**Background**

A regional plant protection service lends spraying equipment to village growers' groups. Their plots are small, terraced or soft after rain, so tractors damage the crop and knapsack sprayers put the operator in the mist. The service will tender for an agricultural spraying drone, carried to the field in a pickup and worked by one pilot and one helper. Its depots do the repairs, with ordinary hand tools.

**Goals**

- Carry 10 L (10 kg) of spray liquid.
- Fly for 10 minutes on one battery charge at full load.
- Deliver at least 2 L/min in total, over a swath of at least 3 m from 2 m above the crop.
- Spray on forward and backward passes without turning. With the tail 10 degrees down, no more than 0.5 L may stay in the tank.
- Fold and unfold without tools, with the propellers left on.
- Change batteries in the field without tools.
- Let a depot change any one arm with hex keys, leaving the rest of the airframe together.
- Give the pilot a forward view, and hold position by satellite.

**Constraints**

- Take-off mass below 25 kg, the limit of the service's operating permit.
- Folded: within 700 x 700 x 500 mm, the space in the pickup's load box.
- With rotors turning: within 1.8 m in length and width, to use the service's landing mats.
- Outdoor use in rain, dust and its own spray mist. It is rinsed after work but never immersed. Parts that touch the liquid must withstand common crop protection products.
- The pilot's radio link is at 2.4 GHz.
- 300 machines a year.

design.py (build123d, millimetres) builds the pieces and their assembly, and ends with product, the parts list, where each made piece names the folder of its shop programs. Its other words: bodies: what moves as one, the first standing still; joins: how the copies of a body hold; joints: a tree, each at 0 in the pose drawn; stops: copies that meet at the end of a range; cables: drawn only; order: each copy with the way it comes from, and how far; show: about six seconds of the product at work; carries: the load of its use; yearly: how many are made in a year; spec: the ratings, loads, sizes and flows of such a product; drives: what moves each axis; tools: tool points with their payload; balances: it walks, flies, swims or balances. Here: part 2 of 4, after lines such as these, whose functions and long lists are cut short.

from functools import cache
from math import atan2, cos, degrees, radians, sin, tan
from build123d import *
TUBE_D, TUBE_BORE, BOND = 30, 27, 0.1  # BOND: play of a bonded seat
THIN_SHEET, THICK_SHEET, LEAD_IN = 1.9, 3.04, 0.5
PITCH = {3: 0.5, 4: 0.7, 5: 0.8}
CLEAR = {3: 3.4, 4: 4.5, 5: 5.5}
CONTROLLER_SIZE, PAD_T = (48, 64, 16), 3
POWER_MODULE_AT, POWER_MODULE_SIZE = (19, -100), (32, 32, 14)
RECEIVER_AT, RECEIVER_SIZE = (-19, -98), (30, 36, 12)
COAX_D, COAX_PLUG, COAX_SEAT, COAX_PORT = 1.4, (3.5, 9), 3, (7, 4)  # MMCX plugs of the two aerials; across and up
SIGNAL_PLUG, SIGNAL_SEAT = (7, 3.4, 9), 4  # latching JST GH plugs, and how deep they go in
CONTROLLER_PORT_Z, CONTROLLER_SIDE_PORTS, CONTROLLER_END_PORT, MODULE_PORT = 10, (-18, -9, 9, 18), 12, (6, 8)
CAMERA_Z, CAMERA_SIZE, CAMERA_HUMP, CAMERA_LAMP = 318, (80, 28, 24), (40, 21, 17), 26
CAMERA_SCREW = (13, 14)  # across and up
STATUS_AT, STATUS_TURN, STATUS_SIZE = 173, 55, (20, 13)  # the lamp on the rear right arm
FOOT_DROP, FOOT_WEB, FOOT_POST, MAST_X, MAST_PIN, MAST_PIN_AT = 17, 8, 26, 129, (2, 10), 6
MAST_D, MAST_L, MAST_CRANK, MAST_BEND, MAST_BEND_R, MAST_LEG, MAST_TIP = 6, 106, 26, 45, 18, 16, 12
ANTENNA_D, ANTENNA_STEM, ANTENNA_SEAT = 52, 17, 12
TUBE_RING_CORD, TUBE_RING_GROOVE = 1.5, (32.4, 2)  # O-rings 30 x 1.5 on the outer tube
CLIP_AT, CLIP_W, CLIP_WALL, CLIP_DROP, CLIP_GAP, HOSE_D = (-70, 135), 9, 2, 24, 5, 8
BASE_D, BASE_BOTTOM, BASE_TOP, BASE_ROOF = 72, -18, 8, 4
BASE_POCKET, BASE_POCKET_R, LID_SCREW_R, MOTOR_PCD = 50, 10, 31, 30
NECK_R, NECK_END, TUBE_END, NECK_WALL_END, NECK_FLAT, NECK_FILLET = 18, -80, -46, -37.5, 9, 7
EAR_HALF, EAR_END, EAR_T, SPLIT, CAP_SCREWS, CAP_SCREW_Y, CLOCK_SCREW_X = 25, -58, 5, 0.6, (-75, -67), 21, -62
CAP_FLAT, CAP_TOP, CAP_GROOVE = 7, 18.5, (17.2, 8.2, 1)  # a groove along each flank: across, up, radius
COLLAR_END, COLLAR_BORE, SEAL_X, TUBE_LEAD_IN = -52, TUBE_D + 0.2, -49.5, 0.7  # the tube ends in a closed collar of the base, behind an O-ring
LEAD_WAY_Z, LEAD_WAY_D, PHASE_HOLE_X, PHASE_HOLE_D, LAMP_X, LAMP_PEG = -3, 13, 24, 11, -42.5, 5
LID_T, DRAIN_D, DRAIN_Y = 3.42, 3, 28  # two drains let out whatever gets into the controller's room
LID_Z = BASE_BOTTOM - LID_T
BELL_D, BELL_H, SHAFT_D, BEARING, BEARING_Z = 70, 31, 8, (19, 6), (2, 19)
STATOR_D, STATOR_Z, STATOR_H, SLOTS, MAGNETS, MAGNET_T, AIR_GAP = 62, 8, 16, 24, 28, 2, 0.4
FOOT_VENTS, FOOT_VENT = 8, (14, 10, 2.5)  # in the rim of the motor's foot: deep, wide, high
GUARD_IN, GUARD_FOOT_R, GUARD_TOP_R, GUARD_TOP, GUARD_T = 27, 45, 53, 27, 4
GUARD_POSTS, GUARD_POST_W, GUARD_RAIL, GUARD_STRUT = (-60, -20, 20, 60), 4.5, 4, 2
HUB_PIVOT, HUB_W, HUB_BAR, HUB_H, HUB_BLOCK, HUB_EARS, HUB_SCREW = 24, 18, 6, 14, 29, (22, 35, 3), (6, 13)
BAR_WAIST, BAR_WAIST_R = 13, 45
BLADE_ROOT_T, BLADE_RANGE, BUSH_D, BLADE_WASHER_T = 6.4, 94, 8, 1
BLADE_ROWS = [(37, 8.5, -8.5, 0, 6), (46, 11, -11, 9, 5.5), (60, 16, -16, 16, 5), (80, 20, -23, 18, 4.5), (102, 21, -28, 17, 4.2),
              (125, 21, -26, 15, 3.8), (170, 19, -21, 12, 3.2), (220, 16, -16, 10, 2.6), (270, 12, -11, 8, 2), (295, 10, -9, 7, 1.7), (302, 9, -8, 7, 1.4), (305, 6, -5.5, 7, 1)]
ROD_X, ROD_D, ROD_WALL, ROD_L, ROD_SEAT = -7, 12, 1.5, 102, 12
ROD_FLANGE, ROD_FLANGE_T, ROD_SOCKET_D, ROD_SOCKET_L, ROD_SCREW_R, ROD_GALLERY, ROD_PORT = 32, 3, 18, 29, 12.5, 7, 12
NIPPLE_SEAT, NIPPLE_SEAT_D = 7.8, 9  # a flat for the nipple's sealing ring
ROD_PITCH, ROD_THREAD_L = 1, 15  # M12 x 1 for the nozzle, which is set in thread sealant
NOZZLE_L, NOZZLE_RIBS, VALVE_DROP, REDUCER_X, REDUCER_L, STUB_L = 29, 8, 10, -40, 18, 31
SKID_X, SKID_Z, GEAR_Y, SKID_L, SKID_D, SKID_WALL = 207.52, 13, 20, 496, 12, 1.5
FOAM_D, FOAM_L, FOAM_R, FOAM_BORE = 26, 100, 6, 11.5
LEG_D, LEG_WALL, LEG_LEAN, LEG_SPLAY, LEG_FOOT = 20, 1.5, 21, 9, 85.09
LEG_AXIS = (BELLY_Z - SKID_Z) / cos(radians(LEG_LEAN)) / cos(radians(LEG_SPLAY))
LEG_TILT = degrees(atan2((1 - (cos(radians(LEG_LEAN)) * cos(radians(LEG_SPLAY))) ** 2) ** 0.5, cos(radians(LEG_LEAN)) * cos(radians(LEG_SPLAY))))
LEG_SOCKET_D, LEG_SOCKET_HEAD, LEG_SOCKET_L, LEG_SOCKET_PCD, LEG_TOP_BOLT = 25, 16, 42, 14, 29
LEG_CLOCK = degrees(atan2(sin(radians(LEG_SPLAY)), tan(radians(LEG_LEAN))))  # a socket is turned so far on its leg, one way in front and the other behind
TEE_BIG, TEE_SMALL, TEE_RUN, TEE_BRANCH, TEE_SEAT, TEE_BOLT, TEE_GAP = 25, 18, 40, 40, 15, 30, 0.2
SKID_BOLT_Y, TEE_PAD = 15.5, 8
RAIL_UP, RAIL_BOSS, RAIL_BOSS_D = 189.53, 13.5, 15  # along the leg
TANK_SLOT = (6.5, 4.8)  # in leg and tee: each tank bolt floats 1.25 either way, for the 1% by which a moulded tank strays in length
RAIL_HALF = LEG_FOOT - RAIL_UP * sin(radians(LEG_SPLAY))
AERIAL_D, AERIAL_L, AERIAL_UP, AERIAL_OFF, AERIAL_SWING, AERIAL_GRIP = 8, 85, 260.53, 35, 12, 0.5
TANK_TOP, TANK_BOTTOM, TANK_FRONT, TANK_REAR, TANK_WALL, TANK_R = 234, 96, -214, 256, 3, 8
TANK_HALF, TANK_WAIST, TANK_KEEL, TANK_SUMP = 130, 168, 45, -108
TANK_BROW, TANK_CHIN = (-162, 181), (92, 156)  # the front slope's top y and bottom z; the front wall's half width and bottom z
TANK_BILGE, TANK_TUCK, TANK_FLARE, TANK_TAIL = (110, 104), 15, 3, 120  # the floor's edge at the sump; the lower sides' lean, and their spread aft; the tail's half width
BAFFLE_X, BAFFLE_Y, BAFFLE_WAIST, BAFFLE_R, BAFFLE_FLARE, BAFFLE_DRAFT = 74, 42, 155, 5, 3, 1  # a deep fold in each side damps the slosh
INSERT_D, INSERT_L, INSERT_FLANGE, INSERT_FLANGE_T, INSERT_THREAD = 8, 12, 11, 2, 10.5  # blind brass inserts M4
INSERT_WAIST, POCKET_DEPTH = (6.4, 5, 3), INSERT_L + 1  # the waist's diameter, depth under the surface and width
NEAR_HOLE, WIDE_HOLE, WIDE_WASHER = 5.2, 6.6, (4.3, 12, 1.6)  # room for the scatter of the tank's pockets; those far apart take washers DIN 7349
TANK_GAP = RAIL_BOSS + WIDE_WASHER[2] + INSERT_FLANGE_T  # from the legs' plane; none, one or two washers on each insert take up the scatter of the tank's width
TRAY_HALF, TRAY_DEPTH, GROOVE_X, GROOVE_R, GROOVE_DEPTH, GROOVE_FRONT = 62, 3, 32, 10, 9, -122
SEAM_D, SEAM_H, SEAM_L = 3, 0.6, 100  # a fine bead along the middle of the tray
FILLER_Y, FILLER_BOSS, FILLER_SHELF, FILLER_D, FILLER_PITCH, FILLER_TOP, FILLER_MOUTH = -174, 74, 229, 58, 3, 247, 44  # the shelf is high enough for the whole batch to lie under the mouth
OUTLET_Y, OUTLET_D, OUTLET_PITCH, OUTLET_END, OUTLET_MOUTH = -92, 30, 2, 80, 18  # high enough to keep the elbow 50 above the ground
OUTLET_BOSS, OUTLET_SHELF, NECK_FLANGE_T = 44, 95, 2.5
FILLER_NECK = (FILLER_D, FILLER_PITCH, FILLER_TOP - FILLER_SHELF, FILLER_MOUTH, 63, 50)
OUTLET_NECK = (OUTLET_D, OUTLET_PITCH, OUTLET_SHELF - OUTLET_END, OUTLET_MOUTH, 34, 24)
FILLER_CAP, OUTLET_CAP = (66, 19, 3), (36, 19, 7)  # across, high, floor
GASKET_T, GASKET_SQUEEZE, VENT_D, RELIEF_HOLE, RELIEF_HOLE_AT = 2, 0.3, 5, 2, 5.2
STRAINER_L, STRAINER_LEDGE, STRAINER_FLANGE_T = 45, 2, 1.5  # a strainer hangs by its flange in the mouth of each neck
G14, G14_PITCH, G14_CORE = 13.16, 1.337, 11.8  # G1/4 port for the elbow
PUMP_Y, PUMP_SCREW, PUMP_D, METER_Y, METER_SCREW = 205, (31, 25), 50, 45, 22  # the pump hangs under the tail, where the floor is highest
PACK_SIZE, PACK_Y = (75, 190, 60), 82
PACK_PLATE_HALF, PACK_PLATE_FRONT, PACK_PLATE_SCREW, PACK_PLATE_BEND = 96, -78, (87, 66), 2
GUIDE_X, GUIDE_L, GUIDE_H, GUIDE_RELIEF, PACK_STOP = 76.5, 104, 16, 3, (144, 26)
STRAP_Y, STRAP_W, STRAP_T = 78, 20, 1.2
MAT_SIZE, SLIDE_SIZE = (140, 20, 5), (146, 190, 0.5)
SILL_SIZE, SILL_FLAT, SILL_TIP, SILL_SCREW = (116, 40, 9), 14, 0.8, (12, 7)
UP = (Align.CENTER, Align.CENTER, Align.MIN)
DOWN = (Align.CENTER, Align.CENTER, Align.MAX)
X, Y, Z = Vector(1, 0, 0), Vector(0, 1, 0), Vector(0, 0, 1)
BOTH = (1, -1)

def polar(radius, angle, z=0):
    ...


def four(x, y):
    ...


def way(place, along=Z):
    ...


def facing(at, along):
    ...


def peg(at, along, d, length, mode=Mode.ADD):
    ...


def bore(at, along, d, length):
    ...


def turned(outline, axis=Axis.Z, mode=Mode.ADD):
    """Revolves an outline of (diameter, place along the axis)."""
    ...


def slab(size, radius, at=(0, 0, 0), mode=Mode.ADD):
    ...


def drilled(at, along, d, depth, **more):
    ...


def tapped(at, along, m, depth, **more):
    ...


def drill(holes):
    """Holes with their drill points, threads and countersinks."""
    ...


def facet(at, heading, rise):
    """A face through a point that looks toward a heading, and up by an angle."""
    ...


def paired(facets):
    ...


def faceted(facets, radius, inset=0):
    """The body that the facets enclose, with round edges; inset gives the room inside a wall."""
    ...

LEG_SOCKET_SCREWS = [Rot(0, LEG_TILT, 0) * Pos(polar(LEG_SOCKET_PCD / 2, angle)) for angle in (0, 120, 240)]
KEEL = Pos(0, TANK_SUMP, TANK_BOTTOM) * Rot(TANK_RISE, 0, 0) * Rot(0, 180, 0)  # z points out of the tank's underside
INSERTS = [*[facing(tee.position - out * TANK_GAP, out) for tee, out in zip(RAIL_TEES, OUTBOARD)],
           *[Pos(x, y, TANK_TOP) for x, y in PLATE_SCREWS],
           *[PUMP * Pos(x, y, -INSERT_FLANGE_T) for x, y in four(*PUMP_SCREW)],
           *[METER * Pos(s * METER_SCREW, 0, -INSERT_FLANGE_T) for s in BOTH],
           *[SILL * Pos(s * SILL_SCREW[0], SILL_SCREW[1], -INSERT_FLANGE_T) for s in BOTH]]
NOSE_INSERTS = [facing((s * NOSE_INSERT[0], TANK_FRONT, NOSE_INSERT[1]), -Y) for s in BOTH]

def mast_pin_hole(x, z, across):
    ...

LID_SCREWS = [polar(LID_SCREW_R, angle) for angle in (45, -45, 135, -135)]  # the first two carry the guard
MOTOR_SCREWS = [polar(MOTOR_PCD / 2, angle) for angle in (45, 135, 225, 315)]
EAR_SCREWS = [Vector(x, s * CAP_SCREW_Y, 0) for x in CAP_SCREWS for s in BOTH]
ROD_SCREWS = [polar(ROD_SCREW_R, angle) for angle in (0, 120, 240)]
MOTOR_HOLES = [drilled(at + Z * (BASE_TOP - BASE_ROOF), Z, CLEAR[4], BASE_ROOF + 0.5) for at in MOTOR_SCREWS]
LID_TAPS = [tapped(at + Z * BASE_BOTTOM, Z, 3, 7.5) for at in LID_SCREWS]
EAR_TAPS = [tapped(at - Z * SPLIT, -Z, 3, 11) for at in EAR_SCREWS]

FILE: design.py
def neck_plan(end):
    """The clamp from above: ears at its mouth, then as wide as the neck."""
    with BuildSketch() as plan:
        with Locations(((NECK_END + EAR_END) / 2, 0)):
            RectangleRounded(EAR_END - NECK_END, 2 * EAR_HALF, 2)
        with Locations(((NECK_END + end) / 2 + 1, 0)):
            Rectangle(end - NECK_END - 2, 2 * NECK_R)
        fillet(plan.vertices().filter_by(lambda v: abs(v.X - EAR_END) < 0.01 and abs(abs(v.Y) - NECK_R) < 0.01), 4.9)
    return plan.sketch


NECK_CROWN = [(NECK_R - 0.3, SPLIT + EAR_T), (NECK_R - 2, 11), (CAP_FLAT, CAP_TOP)]
NECK_KEEL = [(NECK_FLAT, BASE_BOTTOM), (EAR_HALF, -SPLIT - EAR_T)]


def neck_section(half):
    """The clamp from its mouth, from one half of its outline; the crown's corners are round."""
    with BuildSketch() as section:
        Polygon(*half, *[(-y, z) for y, z in half[::-1]], align=None)
        fillet(section.vertices().filter_by(lambda v: v.Y > 10), 5)
    return section.sketch


def base_section():
    return neck_section([*NECK_KEEL, (EAR_HALF, -SPLIT), (NECK_R, -SPLIT), (NECK_R, SPLIT + EAR_T), *NECK_CROWN[1:]])


def base_plan():
    with BuildSketch() as plan:
        Circle(BASE_D / 2)
        add(neck_plan(0))
        fillet(plan.vertices().filter_by(lambda v: v.X > NECK_WALL_END and abs(abs(v.Y) - NECK_R) < 0.01), NECK_FILLET)
    return plan.sketch


def pocket_plan():  # the controller's room
    with BuildSketch() as plan:
        RectangleRounded(BASE_POCKET, BASE_POCKET, BASE_POCKET_R, rotation=45)
    return plan.sketch


@cache
def make_motor_base():
    with BuildPart() as base:
        extrude(Pos(0, 0, BASE_BOTTOM) * base_plan(), CAP_TOP - BASE_BOTTOM)
        with Locations((NECK_WALL_END, 0, BASE_TOP)):  # the motor's seat
            Box(2 * BASE_D, 2 * BASE_D, BASE_D, align=(Align.MIN, Align.CENTER, Align.MIN), mode=Mode.SUBTRACT)
        with BuildSketch(Plane.YZ.offset(NECK_END)):  # the neck: crowned above, chamfered below
            Rectangle(BASE_D, BASE_D)
            add(base_section(), mode=Mode.SUBTRACT)
        extrude(amount=NECK_WALL_END - NECK_END, mode=Mode.SUBTRACT)
        with Locations((COLLAR_END, 0, -SPLIT)):  # room for the cap
            Box(BASE_D, BASE_D, BASE_D, align=(Align.MAX, Align.CENTER, Align.MIN), mode=Mode.SUBTRACT)
        bore((TUBE_END, 0, 0), -X, TUBE_D, BASE_D)
        bore((COLLAR_END, 0, 0), X, COLLAR_BORE, TUBE_END - COLLAR_END)
        bore((SEAL_X - TUBE_RING_GROOVE[1] / 2, 0, 0), X, *TUBE_RING_GROOVE)
        extrude(Pos(0, 0, BASE_BOTTOM) * pocket_plan(), BASE_TOP - BASE_ROOF - BASE_BOTTOM, mode=Mode.SUBTRACT)
        bore((TUBE_END, 0, LEAD_WAY_Z), X, LEAD_WAY_D, 22)
        bore((PHASE_HOLE_X, 0, 0), Z, PHASE_HOLE_D, BASE_TOP)
        bore((LAMP_X, 0, BASE_BOTTOM), Z, LAMP_PEG, LEAD_WAY_Z - BASE_BOTTOM)
        drill(MOTOR_HOLES + LID_TAPS + EAR_TAPS)
    return base.part


def cap_section():
    with BuildSketch() as section:
        add(neck_section([(EAR_HALF, SPLIT), (EAR_HALF, SPLIT + EAR_T), *NECK_CROWN]))
        Circle(TUBE_D / 2, mode=Mode.SUBTRACT)
        with Locations(*[(s * CAP_GROOVE[0], CAP_GROOVE[1]) for s in BOTH]):
            Circle(CAP_GROOVE[2], mode=Mode.SUBTRACT)
    return section.sketch


CAP_END = COLLAR_END - 0.4
CAP_HOLES = [drilled(at + Z * SPLIT, Z, CLEAR[3], EAR_T + 0.5) for at in EAR_SCREWS]
CAP_TAPS = [tapped((CLOCK_SCREW_X, 0, TUBE_D / 2 - 0.5), Z, 3, CAP_TOP - TUBE_D / 2 + 2)]


@cache
def make_clamp_cap():
    with BuildPart() as cap:
        extrude(Plane.YZ.offset(NECK_END) * cap_section(), CAP_END - NECK_END, dir=X)
        extrude(neck_plan(TUBE_END), CAP_TOP, mode=Mode.INTERSECT)
        drill(CAP_HOLES + CAP_TAPS)
    return cap.part


LID_HOLES = [tapped(at + X * ROD_X, Z, 3, LID_T + 1) for at in ROD_SCREWS]


@cache
def make_motor_lid():
    with BuildPart() as lid:
        Cylinder(BASE_D / 2, LID_T, align=UP)
        with Locations(*LID_SCREWS):
            Cylinder(CLEAR[3] / 2, LID_T, align=UP, mode=Mode.SUBTRACT)
        with GridLocations(0, 2 * DRAIN_Y, 1, 2):
            Cylinder(DRAIN_D / 2, LID_T, align=UP, mode=Mode.SUBTRACT)
        drill(LID_HOLES)
    return lid.part


GUARD_H = GUARD_TOP - LID_Z
GUARD_WALL = 3.5
GUARD_SILL, GUARD_LINTEL = 1, GUARD_H - GUARD_RAIL


def guard_radius(z):
    return GUARD_FOOT_R + (GUARD_TOP_R - GUARD_FOOT_R) * (z + GUARD_T) / (GUARD_H + GUARD_T)


GUARD_SHUT = [(guard_radius(GUARD_SILL), GUARD_SILL), (guard_radius(GUARD_LINTEL) - GUARD_WALL, GUARD_LINTEL)]  # the posts are widest on this line


def sector(outline, start, end, mode=Mode.ADD):
    with BuildSketch(Plane.XZ.rotated((0, 0, start))) as cut:
        Polygon(*outline, align=None)
    revolve(cut.sketch, Axis.Z, end - start, mode=mode)


def guard_wall(low, high):
    return [(guard_radius(low) - GUARD_WALL, low), (guard_radius(low), low), (guard_radius(high), high), (guard_radius(high) - GUARD_WALL, high)]


def guard_band(outline, beyond=GUARD_POST_W / 2):
    """An outline of (radius, height), swept from the first post to the last, and straight on beyond them."""
    sector(outline, GUARD_POSTS[0], GUARD_POSTS[-1])
    for s in BOTH:
        with BuildSketch(Plane.XZ.rotated((0, 0, s * GUARD_POSTS[-1]))) as end:
            Polygon(*outline, align=None)
        extrude(end.sketch, beyond, dir=polar(1, s * (GUARD_POSTS[-1] + 90)))


@cache
def make_motor_guard():  # z = 0 lies on the lid
    half_post = degrees(GUARD_POST_W / 2 / GUARD_FOOT_R)
    (r0, z0), (r1, z1) = GUARD_SHUT
    with BuildPart() as post:
        with BuildSketch(Plane((r0, 0, z0))):
            Polygon(*[(s * x, s * y * GUARD_POST_W / 2) for s in BOTH for x, y in ((-5, 0.55), (0, 0.95), (5, 0.55))], align=None)
        extrude(amount=Vector(r1 - r0, z1 - z0).length, dir=(r1 - r0, 0, z1 - z0))
        with BuildSketch(Plane.XZ):
            Polygon(*[(r + proud, z) for (r, z), proud in zip(guard_wall(GUARD_SILL, GUARD_LINTEL), (-0.1, 0.1, 0.1, -0.1))], align=None)
        extrude(amount=GUARD_POST_W, both=True, mode=Mode.INTERSECT)
    with BuildPart() as guard:
        guard_band([(GUARD_IN, -GUARD_T), (GUARD_FOOT_R, -GUARD_T), *guard_wall(0, GUARD_SILL)[2:], guard_wall(0, GUARD_SILL)[0], (GUARD_IN, 0)])
        with Locations(*[Rot(0, 0, angle) for angle in GUARD_POSTS]):
            add(post.part)
        guard_band(guard_wall(GUARD_LINTEL, GUARD_H))
        for first, second in zip(GUARD_POSTS, GUARD_POSTS[1:]):
            inner, outer = LID_SCREW_R + 4, guard_radius(0) - GUARD_WALL - 0.5
            sector([(inner, -GUARD_T), (outer, -GUARD_T), (outer, 0), (inner, 0)], first + half_post, second - half_post, Mode.SUBTRACT)
            with BuildSketch(Plane.XY.offset(-GUARD_T)) as struts:
                for post_at in (first, second):
                    heel, toe = polar(inner - 1, (first + second) / 2), polar(outer + 1, post_at)
                    with Locations((heel + toe) / 2):
                        Rectangle((toe - heel).length, GUARD_STRUT, rotation=degrees(atan2((toe - heel).Y, (toe - heel).X)))
            extrude(struts.sketch, GUARD_T)
        with Locations(*LID_SCREWS[:2]):
            Cylinder(CLEAR[3] / 2, GUARD_T, align=DOWN, mode=Mode.SUBTRACT)
    return guard.part


HUB_SCREWS = four(*HUB_SCREW)
HUB_PILOT, HUB_PILOT_D = 4, SHAFT_D + 0.03
HUB_HOLES = [drilled((x, y, HUB_EARS[2]), -Z, CLEAR[3], HUB_EARS[2] + 0.5) for x, y in HUB_SCREWS]
PIVOT_TAPS = [tapped((s * HUB_PIVOT, 0, HUB_BAR), -Z, 5, HUB_BAR + 0.5) for s in BOTH]
BAR_TAPS = [tapped((0, 0, HUB_H), -Z, 3, HUB_H - HUB_PILOT + 1)]


@cache
def make_propeller_hub():
    with BuildPart() as hub:
        with BuildSketch() as plan:
            SlotCenterToCenter(2 * HUB_PIVOT, HUB_W)
            RectangleRounded(*HUB_EARS[:2], 4)
            fillet(plan.vertices().filter_by(lambda v: abs(abs(v.X) - HUB_EARS[0] / 2) < 0.01 and abs(abs(v.Y) - HUB_W / 2) < 0.01), 3.5)
        extrude(amount=HUB_EARS[2])
        with BuildSketch():
            SlotCenterToCenter(2 * HUB_PIVOT, HUB_W)
        extrude(amount=HUB_BAR)
        slab((HUB_BLOCK, HUB_W, HUB_H), 1)  # its corners stop the folded blades
        turned([(0, 0), (HUB_PILOT_D + 2 * LEAD_IN, 0), (HUB_PILOT_D, LEAD_IN), (HUB_PILOT_D, HUB_PILOT), (0, HUB_PILOT)], mode=Mode.SUBTRACT)
        drill(HUB_HOLES + PIVOT_TAPS + BAR_TAPS)
    return hub.part


@cache
def make_hub_bar():
    with BuildPart() as bar:
        with BuildSketch():
            SlotCenterToCenter(2 * HUB_PIVOT, HUB_W)
            with GridLocations(0, BAR_WAIST + 2 * BAR_WAIST_R, 1, 2):
                Circle(BAR_WAIST_R, mode=Mode.SUBTRACT)
            Circle(CLEAR[3] / 2, mode=Mode.SUBTRACT)
            with GridLocations(2 * HUB_PIVOT, 0, 2, 1):
                Circle(2.65, mode=Mode.SUBTRACT)
        extrude(amount=THICK_SHEET)
    return bar.part


ROD_SOCKET_OUTSIDE = [(ROD_SOCKET_D - 1.6, -ROD_SOCKET_L), (ROD_SOCKET_D, 0.8 - ROD_SOCKET_L), (ROD_SOCKET_D, -ROD_FLANGE_T), (ROD_FLANGE - 0.6, -ROD_FLANGE_T), (ROD_FLANGE, 0.3 - ROD_FLANGE_T)]
ROD_SOCKET_SEAT = [(ROD_D + BOND + 0.8, -ROD_SOCKET_L), (ROD_D + BOND, 0.4 - ROD_SOCKET_L), (ROD_D + BOND, ROD_SEAT - ROD_SOCKET_L), (ROD_GALLERY, ROD_SEAT - ROD_SOCKET_L)]
ROD_GALLERY_END = -8
ROD_SOCKET_HOLES = [drilled(at, -Z, CLEAR[3], ROD_FLANGE_T + 0.5) for at in ROD_SCREWS]
NIPPLE_TAP = [drilled((-NIPPLE_SEAT, 0, -ROD_PORT), X, 5 - PITCH[5], 8.4, tap=5, tap_depth=7.2)]


@cache
def make_rod_socket():  # the liquid enters at its side, and runs down the rod
    with BuildPart() as socket:
        turned([*ROD_SOCKET_OUTSIDE, (ROD_FLANGE, 0), (0, 0), (0, ROD_GALLERY_END + 0.3 * ROD_GALLERY), (ROD_GALLERY, ROD_GALLERY_END), *ROD_SOCKET_SEAT[::-1]])
        bore((-NIPPLE_SEAT, 0, -ROD_PORT), -X, NIPPLE_SEAT_D, 3)
        drill(ROD_SOCKET_HOLES + NIPPLE_TAP)
    return socket.part


def plain_tube(d, wall, start, end, holes=()):
    with BuildPart() as tube:
        turned([(d - 2 * wall, start), (d, start), (d, end), (d - 2 * wall, end)])
        drill(holes)
    return tube.part


ROD_TIP = [(ROD_D - 1.4, 0), (ROD_D, 0.7)]


@cache
def make_drop_rod():
    with BuildPart() as rod:
        turned([(ROD_D - 2 * ROD_WALL, 0), *ROD_TIP, (ROD_D, ROD_L), (ROD_D - 2 * ROD_WALL, ROD_L)])
    return rod.part


# ---- Landing gear
def cross_hole(d, z, heading=0):
    return drilled(polar(d / 2, heading, z), -polar(1, heading), CLEAR[3], d + 1)


def tank_slot(place):
    """Cuts the tank bolt's slot along x, square to a leg that runs along the place's z."""
    with BuildSketch(Plane(place * Plane.YZ.location)) as slot:
        SlotOverall(*TANK_SLOT)
    extrude(slot.sketch, RAIL_BOSS, both=True, mode=Mode.SUBTRACT)


LEG_ENDS = (TEE_SEAT, LEG_AXIS - LEG_SOCKET_HEAD)
LEG_HOLES = [cross_hole(LEG_D, TEE_BOLT), *[cross_hole(LEG_D, LEG_AXIS - LEG_TOP_BOLT, 90 + s * LEG_CLOCK) for s in BOTH]]
SKID_HOLES = [cross_hole(SKID_D, s * (LEG_FOOT + SKID_BOLT_Y)) for s in BOTH]
RAIL_END = RAIL_HALF - TEE_SEAT
RAIL_HOLES = [cross_hole(SKID_D, s * (RAIL_HALF - TEE_BOLT)) for s in BOTH]


@cache
def make_leg():
    with BuildPart() as leg:
        add(plain_tube(LEG_D, LEG_WALL, *LEG_ENDS, LEG_HOLES))
        tank_slot(Pos(0, 0, RAIL_UP))
    return leg.part


@cache
def make_skid():
    return plain_tube(SKID_D, SKID_WALL, -SKID_L / 2, SKID_L / 2, SKID_HOLES)


@cache
def make_tank_rail():
    return plain_tube(SKID_D, SKID_WALL, -RAIL_END, RAIL_END, RAIL_HOLES)


LEG_SOCKET_SEAT = [(LEG_D + BOND + 1, -LEG_SOCKET_L), (LEG_D + BOND, 0.5 - LEG_SOCKET_L), (LEG_D + BOND, -LEG_SOCKET_HEAD)]
LEG_SOCKET_NOSE = [(LEG_SOCKET_D - 2, -LEG_SOCKET_L), (LEG_SOCKET_D, 2 - LEG_SOCKET_L)]
LEG_SOCKET_TOP = 7
LEG_SOCKET_HOLES = [*[tapped(screw.position, -way(screw), 4, 8) for screw in LEG_SOCKET_SCREWS], cross_hole(LEG_SOCKET_D, -LEG_TOP_BOLT, 90)]


@cache
def make_leg_socket():
    with BuildPart() as socket:
        turned([*LEG_SOCKET_NOSE, (LEG_SOCKET_D, LEG_SOCKET_TOP), (0, LEG_SOCKET_TOP), (0, -LEG_SOCKET_HEAD), *LEG_SOCKET_SEAT[::-1]])
        split(bisect_by=Plane(Rot(0, LEG_TILT, 0)), keep=Keep.BOTTOM)
        drill(LEG_SOCKET_HOLES)
    return socket.part


LEG_WAY = way(Rot(LEG_SPLAY, 0, 0))
# Each tee: its run and its branch, as (direction, outside, tube), and its bolt pads, as (place, across, half height, slotted)
SKID_TEE = ((Y, TEE_SMALL, SKID_D), (LEG_WAY, TEE_BIG, LEG_D), [(Y * SKID_BOLT_Y, TEE_PAD, 10, False), (LEG_WAY * TEE_BOLT, TEE_PAD, 12.8, False)])
RAIL_TEE = ((LEG_WAY, TEE_BIG, LEG_D), (-Y, TEE_SMALL, SKID_D), [(Vector(), RAIL_BOSS_D, RAIL_BOSS, True), (-Y * TEE_BOLT, TEE_PAD, 10, False)])


def tee_form(run, branch, inside):
    """A tee's outside, or the room for its two tubes."""
    (run_way, run_outside, run_d), (branch_way, branch_outside, branch_d) = run, branch
    with BuildPart() as stem:
        if inside:
            turned([(0, 0), (min(run_d, branch_d) - 2, 0), (branch_d - 2, TEE_SEAT), (branch_d, TEE_SEAT), (branch_d, TEE_BRANCH), (0, TEE_BRANCH)])
        else:
            turned([(0, 0), (min(run_outside, branch_outside) - 2, 0), (branch_outside, TEE_SEAT - 3), (branch_outside, TEE_BRANCH), (0, TEE_BRANCH)])
    with BuildPart() as form:
        peg(-run_way * TEE_RUN / 2, run_way, run_d if inside else run_outside, TEE_RUN)
        add(facing((0, 0, 0), branch_way) * stem.part)
    return form.part


def tee_half(side, run, branch, pads):  # the bolts draw two halves onto the tubes; one piece would need skew slides
    with BuildPart() as half:
        add(tee_form(run, branch, False))
        for at, across, height, _ in pads:
            with Locations(facing(at, side * X)):
                Cone(across / 2 + height * tan(radians(2)), across / 2, height, align=UP)
        add(tee_form(run, branch, True), mode=Mode.SUBTRACT)
        for at, _, height, slotted in pads:
            if slotted:
                tank_slot(Pos(at) * Rot(LEG_SPLAY, 0, 0))
            else:
                bore(at, side * X, CLEAR[3], height)
        split(bisect_by=Plane(X * side * TEE_GAP, z_dir=X * side))
    return half.part


@cache
def make_skid_tee_right():
    return tee_half(1, *SKID_TEE)


@cache
def make_skid_tee_left():
    return tee_half(-1, *SKID_TEE)


@cache
def make_rail_tee_right():  # its boss carries the tank
    return tee_half(1, *RAIL_TEE)


@cache
def make_rail_tee_left():
    return tee_half(-1, *RAIL_TEE)


@cache
def make_skid_sleeve():
    with BuildPart() as sleeve:
        Cylinder(FOAM_D / 2, FOAM_L)
        fillet(sleeve.edges().filter_by(GeomType.CIRCLE), FOAM_R)
        Cylinder(FOAM_BORE / 2, FOAM_L, mode=Mode.SUBTRACT)
    return sleeve.part


# ---- Tank
def through(a, b, c):
    return Vector(a), (Vector(b) - Vector(a)).cross(Vector(c) - Vector(a)).normalized()


@cache
def baffle_folds(inset):
    """Two upright folds with round roots, narrowest where the mould parts."""
    r, reach = BAFFLE_R + inset, 2 * TANK_R + TANK_HALF - BAFFLE_X
    root = polar(r, 90 + BAFFLE_FLARE) + X * BAFFLE_R
    mouth = root + polar(reach, BAFFLE_FLARE)
    with BuildPart() as folds:
        with BuildSketch(Plane((BAFFLE_X, BAFFLE_Y, BAFFLE_WAIST))):
            with BuildLine():
                Polyline((root.X, root.Y), (mouth.X, mouth.Y), (mouth.X, -mouth.Y), (root.X, -root.Y))
                ThreePointArc((root.X, -root.Y), (-inset, 0), (root.X, root.Y))
            make_face()
        extrude(amount=TANK_TOP + 1 - BAFFLE_WAIST, both=True, taper=-BAFFLE_DRAFT)
        mirror(about=Plane.YZ)
    return folds.part


@cache
def tank_form(inset):
    (brow_y, brow_z), (chin_x, chin_z) = TANK_BROW, TANK_CHIN
    top_half = SKID_X - (TANK_TOP - SKID_Z) * tan(radians(LEG_LEAN)) - TANK_GAP / cos(radians(LEG_LEAN))
    cheek, waist, keel = (chin_x, TANK_FRONT, brow_z), (TANK_HALF, TANK_SUMP, TANK_WAIST), (TANK_KEEL, TANK_SUMP, TANK_BOTTOM)
    rising = lambda x, z: through((x, TANK_SUMP, z), keel, Vector(keel) + way(KEEL, Y))
    body = faceted([facet((0, 0, TANK_TOP), 0, 90), facet((0, TANK_FRONT, 0), -90, 0), facet((0, TANK_REAR, 0), 90, 0), (KEEL.position, way(KEEL)),
                    through((0, brow_y, TANK_TOP), (0, TANK_FRONT, brow_z), cheek), through((0, TANK_FRONT, chin_z), KEEL.position, keel),
                    *paired([facet((top_half, 0, TANK_TOP), 0, LEG_LEAN), facet(waist, -TANK_FLARE, -TANK_TUCK), rising(*TANK_BILGE),
                             through((top_half, brow_y, TANK_TOP), cheek, waist), through(cheek, (TANK_KEEL, TANK_FRONT, chin_z), (TANK_KEEL + 30, TANK_SUMP, TANK_BOTTOM + 8)),
                             facet((TANK_TAIL, TANK_REAR, 0), 45, 0)])], TANK_R, inset)
    tray = faceted([facet((0, 0, TANK_TOP - TRAY_DEPTH), 0, -90), facet((0, 0, TANK_TOP + 30), 0, 90), facet((0, GROOVE_FRONT - 6, TANK_TOP), -90, -55),
                    facet((0, TANK_REAR + 30, 0), 90, 0), *paired([facet((TRAY_HALF, 0, TANK_TOP), 0, -55)])], TANK_R, -inset)
    with BuildPart() as groove:
        Sphere(GROOVE_R + inset, rotation=(90, 0, 0))
        peg((0, 0, 0), Y, 2 * (GROOVE_R + inset), TANK_REAR - GROOVE_FRONT)
    with BuildPart() as well:  # room for fingers round the cap
        with Locations((0, FILLER_Y, FILLER_SHELF - inset)):
            Cone(FILLER_BOSS / 2 + 3 + inset, FILLER_BOSS / 2 + 9 + inset, 30, align=UP)
        fillet(well.edges().sort_by(Axis.Z)[0], 2 + inset)
    with BuildPart() as boss:
        peg((0, FILLER_Y, brow_z - 12), Z, FILLER_BOSS - 2 * inset, FILLER_SHELF - brow_z + 12 - inset)
        fillet(boss.edges().sort_by(Axis.Z)[-1], 5 - inset)
    with BuildPart() as sump:
        peg((0, OUTLET_Y, OUTLET_SHELF + inset), Z, OUTLET_BOSS - 2 * inset, 20)
        fillet(sump.edges().sort_by(Axis.Z)[0], 4 - inset)
    with BuildPart() as form:
        add(body)
        add(baffle_folds(inset), mode=Mode.SUBTRACT)
        fillet(new_edges(body, baffle_folds(inset), combined=form.part), TANK_R - 1 - inset)
        add(tray, mode=Mode.SUBTRACT)
        with Locations(*[(s * GROOVE_X, GROOVE_FRONT + GROOVE_R, TANK_TOP - GROOVE_DEPTH + GROOVE_R) for s in BOTH]):
            add(groove.part, mode=Mode.SUBTRACT)
        if not inset:
            fillet([e for e in form.edges() if abs(abs((e @ 0.5).X) - GROOVE_X) < GROOVE_R and (e @ 0.5).Y > GROOVE_FRONT and (e @ 0.5).Z > TANK_TOP - GROOVE_DEPTH - 1
                    and (e.geom_type != GeomType.LINE or abs((e @ 0.5).Z - TANK_TOP + TRAY_DEPTH) < 0.01)], TANK_WALL)
            peg((0, GROOVE_FRONT, TANK_TOP - TRAY_DEPTH + SEAM_H - SEAM_D / 2), Y, SEAM_D, SEAM_L)
        add(well.part, mode=Mode.SUBTRACT)
        add(boss.part)
        add(sump.part)
    return form.part


NECKS = [Pos(0, FILLER_Y, FILLER_SHELF), Pos(0, OUTLET_Y, OUTLET_SHELF) * Rot(180, 0, 0)]
TANK_MOUTHS = [drilled(at.position, -way(at), size[-1], TANK_WALL + 2, angle=180) for at, size in zip(NECKS, (FILLER_NECK, OUTLET_NECK))]


@cache
def insert_pocket(wall):
    """The pocket, or the boss that the melt builds round it."""
    with BuildPart() as form:
        Cylinder(INSERT_D / 2 + wall, POCKET_DEPTH + wall, align=DOWN)
        fillet(form.edges().sort_by(Axis.Z)[0], 1 + wall)
    return form.part

def tank_skin(inset):
    """The tank's outside, or the room in it, with the inserts' pockets."""
    with BuildPart() as skin:
        add(tank_form(inset))
        with Locations(*INSERTS, *NOSE_INSERTS):
            add(insert_pocket(inset), mode=Mode.SUBTRACT)
    return skin.part


@cache
def make_tank():  # it holds 10.1 litres up to the filler's mouth, and only its two necks pierce the wall
    with BuildPart() as tank:
        add(tank_skin(0))
        add(tank_skin(TANK_WALL), mode=Mode.SUBTRACT)
        for mouth in TANK_MOUTHS:
            bore(mouth["at"], mouth["along"], mouth["d"], mouth["depth"])
    return tank.part


CAP_RELIEF_W = 4


def neck_outline(size):
    """A neck stands on its flange, mouth up."""
    thread, pitch, length, _, flange, spigot = size
    root, relief = thread - 1.4 * pitch, NECK_FLANGE_T + CAP_RELIEF_W
    return [(root, length), (thread, length - 0.7 * pitch), (thread, relief), (root, relief), (root, NECK_FLANGE_T), (flange, NECK_FLANGE_T), (flange, 0),
            (spigot, 0), (spigot, LEAD_IN - TANK_WALL), (spigot - 2 * LEAD_IN, -TANK_WALL)]


def neck_mouth(size):
    """The strainer's seat, from the mouth inward."""
    length, mouth = size[2:4]
    return [(mouth + 2 * STRAINER_LEDGE, length), (mouth + 2 * STRAINER_LEDGE, length - STRAINER_FLANGE_T), (mouth, length - STRAINER_FLANGE_T)]


def tank_neck(size):
    with BuildPart() as neck:
        turned([*neck_outline(size), (size[3], -TANK_WALL), *neck_mouth(size)[::-1]])
    return neck.part


@cache
def make_filler_neck():
    return tank_neck(FILLER_NECK)


@cache
def make_outlet_neck():
    return tank_neck(OUTLET_NECK)


def cap_outside(size):
    """A screw cap stands mouth down, with its floor's inside at z = 0."""
    across, high, floor = size
    return [(across - 4, floor), (across, floor - 2), (across, floor - high)]


def screw_cap(size, thread, hole, holes=()):
    across, high, floor = size
    with BuildPart() as cap:
        turned([(hole, 0), (hole, floor), *cap_outside(size), (thread, floor - high), (thread, -CAP_RELIEF_W), (thread + 0.6, -CAP_RELIEF_W), (thread + 0.6, 0)])
        drill(holes)
    return cap.part


RELIEF_HOLES = [drilled((s * RELIEF_HOLE_AT, 0, FILLER_CAP[2]), -Z, RELIEF_HOLE, FILLER_CAP[2] + 0.5) for s in BOTH]


@cache
def make_filler_cap():  # with a hole for the vent valve, and two under its umbrella
    return screw_cap(FILLER_CAP, FILLER_D, VENT_D, RELIEF_HOLES)


@cache
def make_outlet_cap():
    return screw_cap(OUTLET_CAP, OUTLET_D, G14)


def gasket(outside, inside):
    with BuildPart() as ring:
        turned([(inside, 0), (outside, 0), (outside, GASKET_T), (inside, GASKET_T)])
    return ring.part


@cache
def make_filler_gasket():
    return gasket(FILLER_D + 0.8, FILLER_MOUTH)


@cache
def make_outlet_gasket():
    return gasket(OUTLET_D + 0.8, OUTLET_MOUTH)


STRAP_X = PACK_SIZE[0] + STRAP_T / 2 + 0.5


@cache
def make_battery_mat():  # pads the packs' stop
    with BuildPart() as mat:
        slab(MAT_SIZE, 8)
    return mat.part


@cache
def make_slide_sheet():  # keeps the packs off the plate's cut edges
    with BuildPart() as sheet:
        slab(SLIDE_SIZE, 6)
    return sheet.part


PLATE_BEND_OUT = PACK_PLATE_BEND + THIN_SHEET
PACK_STOP_Y = PACK_SIZE[1] / 2 + MAT_SIZE[2]
# What is bent up from the battery plate: heading, inner face, length, height
PLATE_FLANGES = [(0, GUIDE_X, GUIDE_L, GUIDE_H), (180, GUIDE_X, GUIDE_L, GUIDE_H), (-90, PACK_STOP_Y, *PACK_STOP)]


def battery_plate_floor():
    with BuildSketch() as floor:
        with Locations((0, (PACK_SIZE[1] / 2 + PACK_PLATE_FRONT) / 2)):
            RectangleRounded(2 * PACK_PLATE_HALF, PACK_SIZE[1] / 2 - PACK_PLATE_FRONT, 6)
        with GridLocations(2 * PACK_PLATE_HALF, 0, 2, 1):
            RectangleRounded(2 * (PACK_PLATE_HALF - GUIDE_X + PLATE_BEND_OUT + 1), GUIDE_L + 2 * GUIDE_RELIEF, 1, mode=Mode.SUBTRACT)
        for heading, face, length, _ in PLATE_FLANGES:
            Rectangle(face - PACK_PLATE_BEND, length, rotation=heading, align=(Align.MIN, Align.CENTER))
        with Locations(*four(*PACK_PLATE_SCREW)):
            Circle(WIDE_HOLE / 2, mode=Mode.SUBTRACT)
        with Locations(*[(s * STRAP_X, STRAP_Y) for s in BOTH]):
            SlotOverall(STRAP_W + 6, 5, rotation=90, mode=Mode.SUBTRACT)
        with GridLocations(34, 86, 4, 2):
            SlotOverall(72, 20, rotation=90, mode=Mode.SUBTRACT)
    return floor.sketch


@cache
def make_battery_plate():
    with BuildPart() as plate:
        extrude(battery_plate_floor(), THIN_SHEET)
        for heading, face, length, height in PLATE_FLANGES:
            with BuildSketch(Plane.XZ.rotated((0, 0, heading))) as flange:
                with Locations((face - PACK_PLATE_BEND, PLATE_BEND_OUT)):
                    Circle(PLATE_BEND_OUT)
                    Circle(PACK_PLATE_BEND, mode=Mode.SUBTRACT)
                    Rectangle(PLATE_BEND_OUT, PLATE_BEND_OUT, align=(Align.MIN, Align.MAX), mode=Mode.INTERSECT)
                with Locations((face, PLATE_BEND_OUT)):
                    Rectangle(THIN_SHEET, height - PLATE_BEND_OUT, align=Align.MIN)
            extrude(flange.sketch, length / 2, both=True)
    return plate.part


SILL_SECTION = [(0, 0), (SILL_SIZE[1], 0), (SILL_SIZE[1], SILL_TIP), (SILL_FLAT, SILL_SIZE[2]), (0, SILL_SIZE[2])]
SILL_HOLES = [drilled((s * SILL_SCREW[0], SILL_SCREW[1], SILL_SIZE[2]), -Z, NEAR_HOLE, SILL_SIZE[2] + 1, countersink=9.4) for s in BOTH]


@cache
def make_battery_sill():  # its tip lies in the tank's tray, under the face that the packs slide on
    with BuildPart() as sill:
        with BuildSketch(Plane.YZ):
            Polygon(*SILL_SECTION, align=None)
        extrude(amount=SILL_SIZE[0] / 2, both=True)
        drill(SILL_HOLES)
    return sill.part


# ---- Bought units
@cache
def make_motor_stator():  # foot, bearing tube and laminated core
    with BuildPart() as stator:
        turned([(BEARING[0], 0), (BELL_D, 0), (BELL_D, 4), (38, 4), (38, STATOR_Z + STATOR_H), (24, STATOR_Z + STATOR_H), (24, BEARING_Z[1] + BEARING[1]), (BEARING[0], BEARING_Z[1] + BEARING[1]),
                (BEARING[0], BEARING_Z[1]), (BEARING[0] - 2, BEARING_Z[1]), (BEARING[0] - 2, BEARING_Z[0] + BEARING[1]), (BEARING[0], BEARING_Z[0] + BEARING[1])])
        with BuildSketch(Plane.XY.offset(STATOR_Z)):
            with PolarLocations((STATOR_D / 2 + 18) / 2, SLOTS):
                Rectangle(STATOR_D / 2 - 18, 2.4)
        extrude(amount=STATOR_H)
        bore((PHASE_HOLE_X, 0, 0), Z, PHASE_HOLE_D - 2, 4)
        with Locations((0, 0, 4)):
            with PolarLocations(BELL_D / 2, FOOT_VENTS, 180 / FOOT_VENTS):
                Box(*FOOT_VENT, align=DOWN, mode=Mode.SUBTRACT)
        for at in MOTOR_SCREWS:
            bore(at, Z, 4, 8)
    return stator.part


@cache
def make_motor_winding():
    with BuildPart() as winding:
        turned([(39, STATOR_Z - 2), (59, STATOR_Z - 2), (59, STATOR_Z + STATOR_H + 2), (39, STATOR_Z + STATOR_H + 2)])
        with BuildSketch(Plane.XY.offset(STATOR_Z)):
            with PolarLocations((STATOR_D / 2 + 18) / 2, SLOTS):
                Rectangle(STATOR_D / 2 - 18, 2.4)
        extrude(amount=STATOR_H, mode=Mode.SUBTRACT)
    return winding.part


MAGNET_BACK = STATOR_D + 2 * (AIR_GAP + MAGNET_T)


@cache
def make_motor_bell():
    under = BEARING_Z[1] + BEARING[1]
    with BuildPart() as bell:
        turned([(MAGNET_BACK, 5), (BELL_D, 5), (BELL_D, BELL_H - 6), (BELL_D - 1.6, BELL_H - 6), (BELL_D - 1.6, BELL_H - 4), (BELL_D + 1, BELL_H - 4), (BELL_D + 1, BELL_H - 1.5), (BELL_D - 2, BELL_H),
                (SHAFT_D, BELL_H), (SHAFT_D, under), (11, under), (11, under + 0.6), (36, under + 0.6), (36, BELL_H - 3), (MAGNET_BACK, BELL_H - 3)])
        for x, y in HUB_SCREWS:
            bore((x, y, BELL_H), -Z, 3, 6)
    return bell.part


@cache
def make_motor_magnets():
    with BuildPart() as magnets:
        turned([(STATOR_D + 2 * AIR_GAP, STATOR_Z), (MAGNET_BACK, STATOR_Z), (MAGNET_BACK, STATOR_Z + STATOR_H), (STATOR_D + 2 * AIR_GAP, STATOR_Z + STATOR_H)])
        with BuildSketch(Plane.XY.offset(STATOR_Z)):
            with PolarLocations(STATOR_D / 2 + AIR_GAP, MAGNETS):
                Rectangle(MAGNET_T * 1.5, 1)
        extrude(amount=STATOR_H, mode=Mode.SUBTRACT)
    return magnets.part


@cache
def make_motor_shaft():  # with its retaining clip
    with BuildPart() as shaft:
        turned([(0, 0.5), (SHAFT_D, 0.5), (SHAFT_D, 1.2), (11, 1.2), (11, BEARING_Z[0]), (SHAFT_D, BEARING_Z[0]), (SHAFT_D, BELL_H + 2.5), (SHAFT_D - 1, BELL_H + 3), (0, BELL_H + 3)])
    return shaft.part


def race(inside, outside):
    with BuildPart() as ring:
        turned([(inside, 0), (outside, 0), (outside, BEARING[1]), (inside, BEARING[1])])
    return ring.part


@cache
def make_bearing_inner():  # 698
    return race(SHAFT_D, 11.5)


@cache
def make_bearing_outer():  # 698
    return race(11.6, BEARING[0])


ESC_H, ESC_FACE, ESC_END, ESC_PLATE, ESC_WELL = 14, -16, 17, 2, 9
ESC_Z = BASE_TOP - BASE_ROOF - ESC_H
ESC_RIDGE, ESC_RIDGE_Y = (18, 4, 6.5), -18  # the leads of motor and lamp leave from a ridge on its underside
# Their plugs lie just inside the lid, clear of the key for the motor's screws; the lid itself carries no lead
PHASE_PLUG, LAMP_PLUG, PLUG_Y, PLUG_Z, PLUG_PITCH, LAMP_PLUG_X = (4.6, 18), (4, 16), -12, -14, 5.5, -17
BULLET_PLUG, THROTTLE_PLUG, ARM_PLUG_X = (6.5, 28), (7, 28), -78  # in the outer tube; parted, each passes the fold's bushes and the motor base's lead way


@cache
def make_speed_controller():  # potted; the motor's screws clamp its heat plate under the base's roof
    with BuildPart() as controller:
        with BuildSketch():
            RectangleRounded(BASE_POCKET - 2, BASE_POCKET - 2, BASE_POCKET_R - 1, rotation=45)
        extrude(amount=ESC_H)
        split(bisect_by=Plane.YZ.offset(ESC_FACE))
        split(bisect_by=Plane.YZ.offset(ESC_END), keep=Keep.BOTTOM)
        slab(ESC_RIDGE, 1, (0, ESC_RIDGE_Y, -ESC_RIDGE[2]))
        for at in MOTOR_SCREWS:
            bore(at, Z, ESC_WELL, ESC_H - ESC_PLATE)
            bore(at, Z, CLEAR[4], ESC_H)
    return controller.part


@cache
def make_inline_plug(d, length):  # a mated pair, along x from 0
    with BuildPart() as plug:
        turned([(0, 0), (d - 1, 0), (d - 1, length / 2 - 2), (d, length / 2 - 2), (d, length - 1), (d - 1, length), (0, length)], Axis.X)
    return plug.part


@cache
def make_arm_lamp():
    with BuildPart() as lamp:
        turned([(0, -8), (6, -7.5), (10.5, -5), (12, -2), (12, 0), (LAMP_PEG - BOND, 0), (LAMP_PEG - BOND, 5), (0, 5)])
    return lamp.part


@cache
def make_blade(spin):
    """Along x from its pivot; spin 1 leads with its +y edge."""
    sections = []
    for radius, lead, trail, pitch, thick in BLADE_ROWS:
        chord, camber = lead - trail, 0.03 * (lead - trail) * (pitch > 0)
        skin = [(0.02, 0.2), (0.12, 0.42), (0.32, 0.5), (0.6, 0.4), (0.85, 0.22)]
        upper, lower = ([(lead - t * chord, side * half * thick + 4 * camber * t * (1 - t)) for t, half in skin] for side in BOTH)
        at = lambda y, z: Vector(radius - HUB_PIVOT, spin * y, z + y * tan(radians(pitch)))
        nose, tail = at(lead, 0), at(trail, 0)
        sections.append(Wire([Edge.make_spline([nose, *[at(*p) for p in side], tail], parameters=[0, 0.06, 0.17, 0.36, 0.62, 0.86, 1]) for side in (upper, lower)]))
    with BuildPart() as blade:
        add(Solid.make_loft(sections))
        with BuildSketch():
            with Locations((3.5, 0)):
                SlotOverall(HUB_W + 7, HUB_W)
            with Locations((8, 0)):
                Rectangle(14, HUB_W)
        extrude(amount=BLADE_ROOT_T / 2, both=True)
        Cylinder(BUSH_D / 2 + 0.05, 2 * BLADE_ROOT_T, mode=Mode.SUBTRACT)
    return blade.part


@cache
def make_nozzle_body():  # z = 0 is the rod's end; the anti-drip valve looks inboard
    with BuildPart() as nozzle:
        turned([(ROD_D, ROD_THREAD_L), (16, ROD_THREAD_L), (16, 3), (20, 2), (20, -1), (15, -2), (15, -4), (17, -5), (17, -20), (15, -21), (15, -NOZZLE_L), (6, -NOZZLE_L), (6, 0), (ROD_D, 0)])
        with Locations((0, 0, -VALVE_DROP)):
            peg((-5, 0, 0), -X, 14, 8)
            peg((-12, 0, 0), -X, 22, 12)
            peg((-24, 0, 0), -X, 13, 7)
        with Locations(*[Pos(-18, 0, -VALVE_DROP) * Rot(60 * k, 0, 0) for k in range(3)]):
            Box(10, 24, 2.5)
        peg((7, 0, 9), X, 6, 4)  # the collar's screw
        with BuildSketch(Plane.YZ.offset(11)):
            with Locations((0, 9)):
                RegularPolygon(1.25, 6, major_radius=False)
        extrude(amount=-1.5, mode=Mode.SUBTRACT)
    return nozzle.part


@cache
def make_nozzle_cap():  # with the flat-fan tip
    with BuildPart() as cap:
        turned([(15, 4), (20, 4), (21, 3), (21, -5), (16, -7), (15, -12), (1.2, -12), (1.2, -4), (6, 0), (15, 0)])
        with Locations(*[(0, s * 7.5, -8) for s in BOTH]):
            Box(2.5, 7, 12)
        with PolarLocations(10.5, NOZZLE_RIBS, 180 / NOZZLE_RIBS):
            Box(2, 2, 6)
    return cap.part


def barb(thread, hexagon, stem):
    with BuildPart() as nipple:
        with BuildSketch():
            RegularPolygon(hexagon / 2, 6, major_radius=False)
        extrude(amount=3)
        turned([(0, -4), (thread, -4), (thread, 3), (stem, 3), (stem, 7), (stem + 0.8, 7), (stem - 0.4, 11), (0, 11)])
        Cylinder(1.25, 30, mode=Mode.SUBTRACT)
    return nipple.part


@cache
def make_hose_nipple():
    return barb(5, 7, 4)


@cache
def make_hose_reducer():
    with BuildPart() as reducer:
        turned([(8, 0), (11, 0), (11, 7), (9.5, 8.5), (13, 10), (13, REDUCER_L), (HOSE_D + 2, REDUCER_L), (HOSE_D + 2, REDUCER_L - 3), (HOSE_D, REDUCER_L - 3), (HOSE_D, 10.5), (4, 10.5), (4, 9), (6, 9), (6, 3), (8, 3)])
    return reducer.part


def collar(hose):
    with BuildPart() as ring:
        turned([(hose, -3), (hose + 2, -3), (hose + 2, 0.8), (hose + 5, 0.8), (hose + 5, 2.5), (hose, 2.5)])
    return ring.part


@cache
def make_small_collar():
    return collar(6)


@cache
def make_collar():
    return collar(HOSE_D)


@cache
def make_nozzle_hose():
    return plain_tube(6, 1, 0, STUB_L)


TEE_REACH = 17


@cache
def make_hose_tee():
    with BuildPart() as fitting:
        for d, mode in ((13, Mode.ADD), (HOSE_D, Mode.SUBTRACT)):
            peg((-TEE_REACH, 0, 0), X, d, 2 * TEE_REACH, mode)
            peg((0, 0, 0), Y, d - 0.2 * (mode == Mode.ADD), TEE_REACH, mode)
    return fitting.part


ELBOW_DROP, ELBOW_REACH = 14, 17


@cache
def make_outlet_elbow():  # G1/4 stud toward -z, hose from +x
    with BuildPart() as elbow:
        with BuildSketch():
            RegularPolygon(8, 6, major_radius=False)
        extrude(amount=4)
        turned([(0, -6.5), (G14, -6.5), (G14, ELBOW_DROP + 5), (G14 - 4, ELBOW_DROP + 7), (0, ELBOW_DROP + 7)])
        peg((0, 0, ELBOW_DROP), X, 13.6, ELBOW_REACH)
        bore((0, 0, -7), Z, 7, ELBOW_DROP + 9)
        bore((0, 0, ELBOW_DROP), X, HOSE_D, ELBOW_REACH)
        bore((ELBOW_REACH, 0, ELBOW_DROP), -X, HOSE_D + 2, 3)
    return elbow.part


PUMP_AXIS, PUMP_HEAD, PUMP_PORT, PUMP_FOOT = PUMP_D / 2 + 2, (-78, -38), (-62, 38), 3


@cache
def make_pump():  # z = 0 lies on the inserts; the head is toward -y
    with BuildPart() as pump:
        slab((76, 66, PUMP_FOOT), 6)
        peg((0, PUMP_HEAD[1], PUMP_AXIS), Y, PUMP_D, 83)
        slab((44, PUMP_HEAD[1] - PUMP_HEAD[0], 44), 6, (0, sum(PUMP_HEAD) / 2, PUMP_AXIS - 22))
        peg((-PUMP_PORT[1], PUMP_PORT[0], PUMP_AXIS), X, 12, 2 * PUMP_PORT[1])
        bore((-PUMP_PORT[1], PUMP_PORT[0], PUMP_AXIS), X, HOSE_D, 2 * PUMP_PORT[1])
        bore((0, -20, PUMP_AXIS), Y, 31, 46)
        bore((0, -50, PUMP_AXIS), Y, 8.05, 86)
        bore((0, -50, PUMP_AXIS), Y, 23, 12)
        bore((0, 0, PUMP_AXIS + 12), Y, 2, 50)  # the motor's breather
        with Locations(*four(*PUMP_SCREW)):
            Cylinder(WIDE_HOLE / 2, 2 * PUMP_FOOT, mode=Mode.SUBTRACT)
    return pump.part


@cache
def make_pump_rotor():  # magnet rotor, shaft and the diaphragm's eccentric
    with BuildPart() as rotor:
        peg((0, -49.9, 0), Y, 8, 85.8)
        peg((0, -19.9, 0), Y, 30, 45.8)
        peg((1.5, -48, 0), Y, 19, 7)
    return rotor.part


METER_AXIS, METER_PORT = 12, 28


@cache
def make_flow_meter():
    with BuildPart() as meter:
        slab((2 * METER_SCREW + 10, 12, 3), 4)
        Cylinder(17, 24, align=UP)
        peg((0, -METER_PORT, METER_AXIS), Y, 12, 2 * METER_PORT)
        bore((0, -METER_PORT, METER_AXIS), Y, HOSE_D, 2 * METER_PORT)
        with GridLocations(2 * METER_SCREW, 0, 2, 1):
            Cylinder(NEAR_HOLE / 2, 8, mode=Mode.SUBTRACT)
    return meter.part


def blind_insert(head, head_t):
    """The melt closes round its waist and its knurl of 8.5, which hold about 1 kN and 3 N m. The knurl isn't drawn"""
    body, (waist, depth, width) = INSERT_D + 0.05, INSERT_WAIST
    with BuildPart() as insert:
        turned([(0, -INSERT_L), (body - 2, -INSERT_L), (body, 1 - INSERT_L), (body, -depth - width), (waist, -depth - width), (waist, -depth), (body, -depth), (body, 0), (0, 0)])
        Cylinder(head / 2, head_t, align=UP)
        bore(Z * head_t, -Z, 4, head_t + INSERT_THREAD)
    return insert.part


@cache
def make_tank_insert():  # what is screwed on bears on its flange, not on the plastic
    return blind_insert(INSERT_FLANGE, INSERT_FLANGE_T)


@cache
def make_nose_insert():  # for a radar's bracket
    return blind_insert(INSERT_D, 0.5)


@cache
def make_vent_valve():  # its duckbill lets air in as the tank empties, and its umbrella lets pressure out; z = 0 is the cap's inside
    top = FILLER_CAP[2]
    with BuildPart() as valve:
        turned([(2.5, top + 1.3), (7, top + 1.3), (15, top + 0.5), (15, top), (13, top), (12, top + 0.3), (7, top + 0.6), (7, top), (VENT_D + 0.2, top), (VENT_D + 0.2, 0), (6.2, -0.2), (4.4, -2), (1.6, -7), (0.6, -7), (2.5, -2)])
    return valve.part


def strainer(mouth, windows):
    """A basket that hangs from its flange at z = 0. The mesh in its windows isn't drawn"""
    outside, inside, flange = mouth - 0.6, mouth - 3.6, mouth + 2 * STRAINER_LEDGE - 0.4
    with BuildPart() as basket:
        turned([(inside, 0), (flange, 0), (flange, -STRAINER_FLANGE_T), (outside, -STRAINER_FLANGE_T), (outside, -STRAINER_L), (0, -STRAINER_L), (0, 1.5 - STRAINER_L), (inside, 1.5 - STRAINER_L)])
        with Locations((0, 0, 2 - STRAINER_L)):
            with PolarLocations(inside / 2, windows):
                Box(8, 2.4 * inside / windows, STRAINER_L - 8, align=UP, mode=Mode.SUBTRACT)
    return basket.part


@cache
def make_filler_strainer():
    return strainer(FILLER_MOUTH, 6)


@cache
def make_outlet_strainer():  # stands up in the sump, and comes out behind the outlet cap
    return strainer(OUTLET_MOUTH, 4)


@cache
def make_camera():  # z points forward, y up
    with BuildPart() as camera:
        slab(CAMERA_SIZE, 12)
        with BuildSketch():
            Polygon(*[(s * x, y) for s in BOTH for x, y in ((CAMERA_HUMP[0] / 2 + 6, 0), (CAMERA_HUMP[0] / 2, CAMERA_HUMP[1]))[::s]], align=None)
        extrude(amount=CAMERA_HUMP[2])
        chamfer(camera.faces().sort_by(Axis.Z)[-1].edges(), 2)
        slab((15, 20, 8), 2, (0, 0, CAMERA_SIZE[2] - 2), Mode.SUBTRACT)
        peg((0, -2, CAMERA_SIZE[2] - 2), Z, 11, 7)
        bore((0, -2, CAMERA_SIZE[2] + 4), Z, 7, 1)
        for s in BOTH:
            bore((s * CAMERA_LAMP, 0, CAMERA_SIZE[2] - 3), Z, 14, 3)
            bore((s * CAMERA_SCREW[0], CAMERA_SCREW[1], 0), Z, 3, 8)
    return camera.part


@cache
def make_camera_lamp():
    with BuildPart() as lamp:
        turned([(0, 0), (14, 0), (14, 3), (10, 4), (0, 4.5)])
    return lamp.part


@cache
def make_status_lamp():  # its saddle lies on a tube that runs along x
    across, high = STATUS_SIZE
    with BuildPart() as lamp:
        turned([(0, -4), (across, -4), (across, high - 6), (across - 3, high - 2.5), (across / 2, high - 0.5), (0, high)])
        bore((-across, 0, -TUBE_D / 2), X, TUBE_D, 2 * across)
    return lamp.part


@cache
def make_aerial():  # z = 0 is the middle of its clip; the lead leaves at the top
    with BuildPart() as aerial:
        turned([(0, CLIP_W + 6), (4, CLIP_W + 6), (AERIAL_D, CLIP_W), (AERIAL_D, -CLIP_W), (AERIAL_D - 2, CLIP_W + 8 - AERIAL_L), (AERIAL_D - 5, CLIP_W + 6 - AERIAL_L), (0, CLIP_W + 6 - AERIAL_L)])
    return aerial.part


@cache
def make_coax_plug():  # MMCX; z = 0 is the socket's mouth
    d, length = COAX_PLUG
    with BuildPart() as plug:
        turned([(0, -COAX_SEAT), (d - 1, -COAX_SEAT), (d - 1, 0), (d, 0), (d, 3), (d - 1, length - COAX_SEAT), (0, length - COAX_SEAT)])
    return plug.part


@cache
def make_antenna():  # z = 0 is the mast's end
    top = ANTENNA_STEM - ANTENNA_SEAT
    with BuildPart() as dome:
        turned([(0, 0), (MAST_D + BOND, 0), (MAST_D + BOND, -ANTENNA_SEAT), (11, -ANTENNA_SEAT), (12, top), (ANTENNA_D - 12, top), (ANTENNA_D - 2, top + 2.5), (ANTENNA_D, top + 5), (ANTENNA_D - 3, top + 9),
                (41, top + 12), (40, top + 11), (38, top + 11), (37, top + 12.5), (20, top + 14), (0, top + 14.5)])
        drill([mast_pin_hole(0, -MAST_PIN_AT, 12)])
    return dome.part


def signal_plug_section(play=0):
    """One corner is cut off, as a key."""
    with BuildSketch() as outline:
        Rectangle(SIGNAL_PLUG[0] + play, SIGNAL_PLUG[1] + play)
        chamfer(outline.vertices().sort_by(Axis((0, 0, 0), (1, 1, 0)))[-1], 1)
    return outline.sketch


@cache
def make_signal_plug():  # z = 0 is the socket's mouth
    with BuildPart() as plug:
        extrude(Pos(0, 0, -SIGNAL_SEAT) * signal_plug_section(0.04), SIGNAL_PLUG[2])
    return plug.part


def controller_port(x, y, out):
    return Plane((x, y, CONTROLLER_PORT_Z), x_dir=Z.cross(out), z_dir=out).location


def module_ports(size):
    return [Pos(s * MODULE_PORT[0], MODULE_PORT[1], size[2]) for s in BOTH]


CONTROLLER_PORTS = {**{(s, y): controller_port(s * CONTROLLER_SIZE[0] / 2, y, s * X) for s in BOTH for y in CONTROLLER_SIDE_PORTS},
                    **{(s, end): controller_port(s * CONTROLLER_END_PORT, t * CONTROLLER_SIZE[1] / 2, t * Y) for s in BOTH for end, t in (("nose", -1), ("tail", 1))},
                    (1, "lamp"): controller_port(CONTROLLER_SIZE[0] / 2, 0, X)}
COAX_PORTS = [facing((s * COAX_PORT[0], RECEIVER_SIZE[1] / 2, COAX_PORT[1]), Y) for s in BOTH]


def module(size, ports):
    with BuildPart() as case:
        slab(size, 3)
        chamfer(case.faces().sort_by(Axis.Z)[-1].edges(), 1)
        for port in ports:
            extrude(port * signal_plug_section(), -SIGNAL_SEAT, mode=Mode.SUBTRACT)
    return case.part


@cache
def make_flight_controller():
    return module(CONTROLLER_SIZE, CONTROLLER_PORTS.values())


@cache
def make_damping_pad():
    with BuildPart() as pad:
        slab((CONTROLLER_SIZE[0] - 4, CONTROLLER_SIZE[1] - 4, PAD_T), 4)
    return pad.part


@cache
def make_power_module():
    return module(POWER_MODULE_SIZE, module_ports(POWER_MODULE_SIZE))


@cache
def make_receiver():
    with BuildPart() as receiver:
        add(module(RECEIVER_SIZE, module_ports(RECEIVER_SIZE)))
        for port in COAX_PORTS:
            bore(port.position, -way(port), COAX_PLUG[0] - 1.04, COAX_SEAT)
    return receiver.part


def keyed_block(size, z=0, mode=Mode.ADD):
    """An XT60's outline: the two corners at its minus pole are cut off."""
    with BuildSketch(Plane.XY.offset(z)) as outline:
        Rectangle(*size[:2])
        chamfer(outline.vertices().group_by(Axis.Y)[0], size[0] / 4)
    extrude(outline.sketch, size[2], mode=mode)
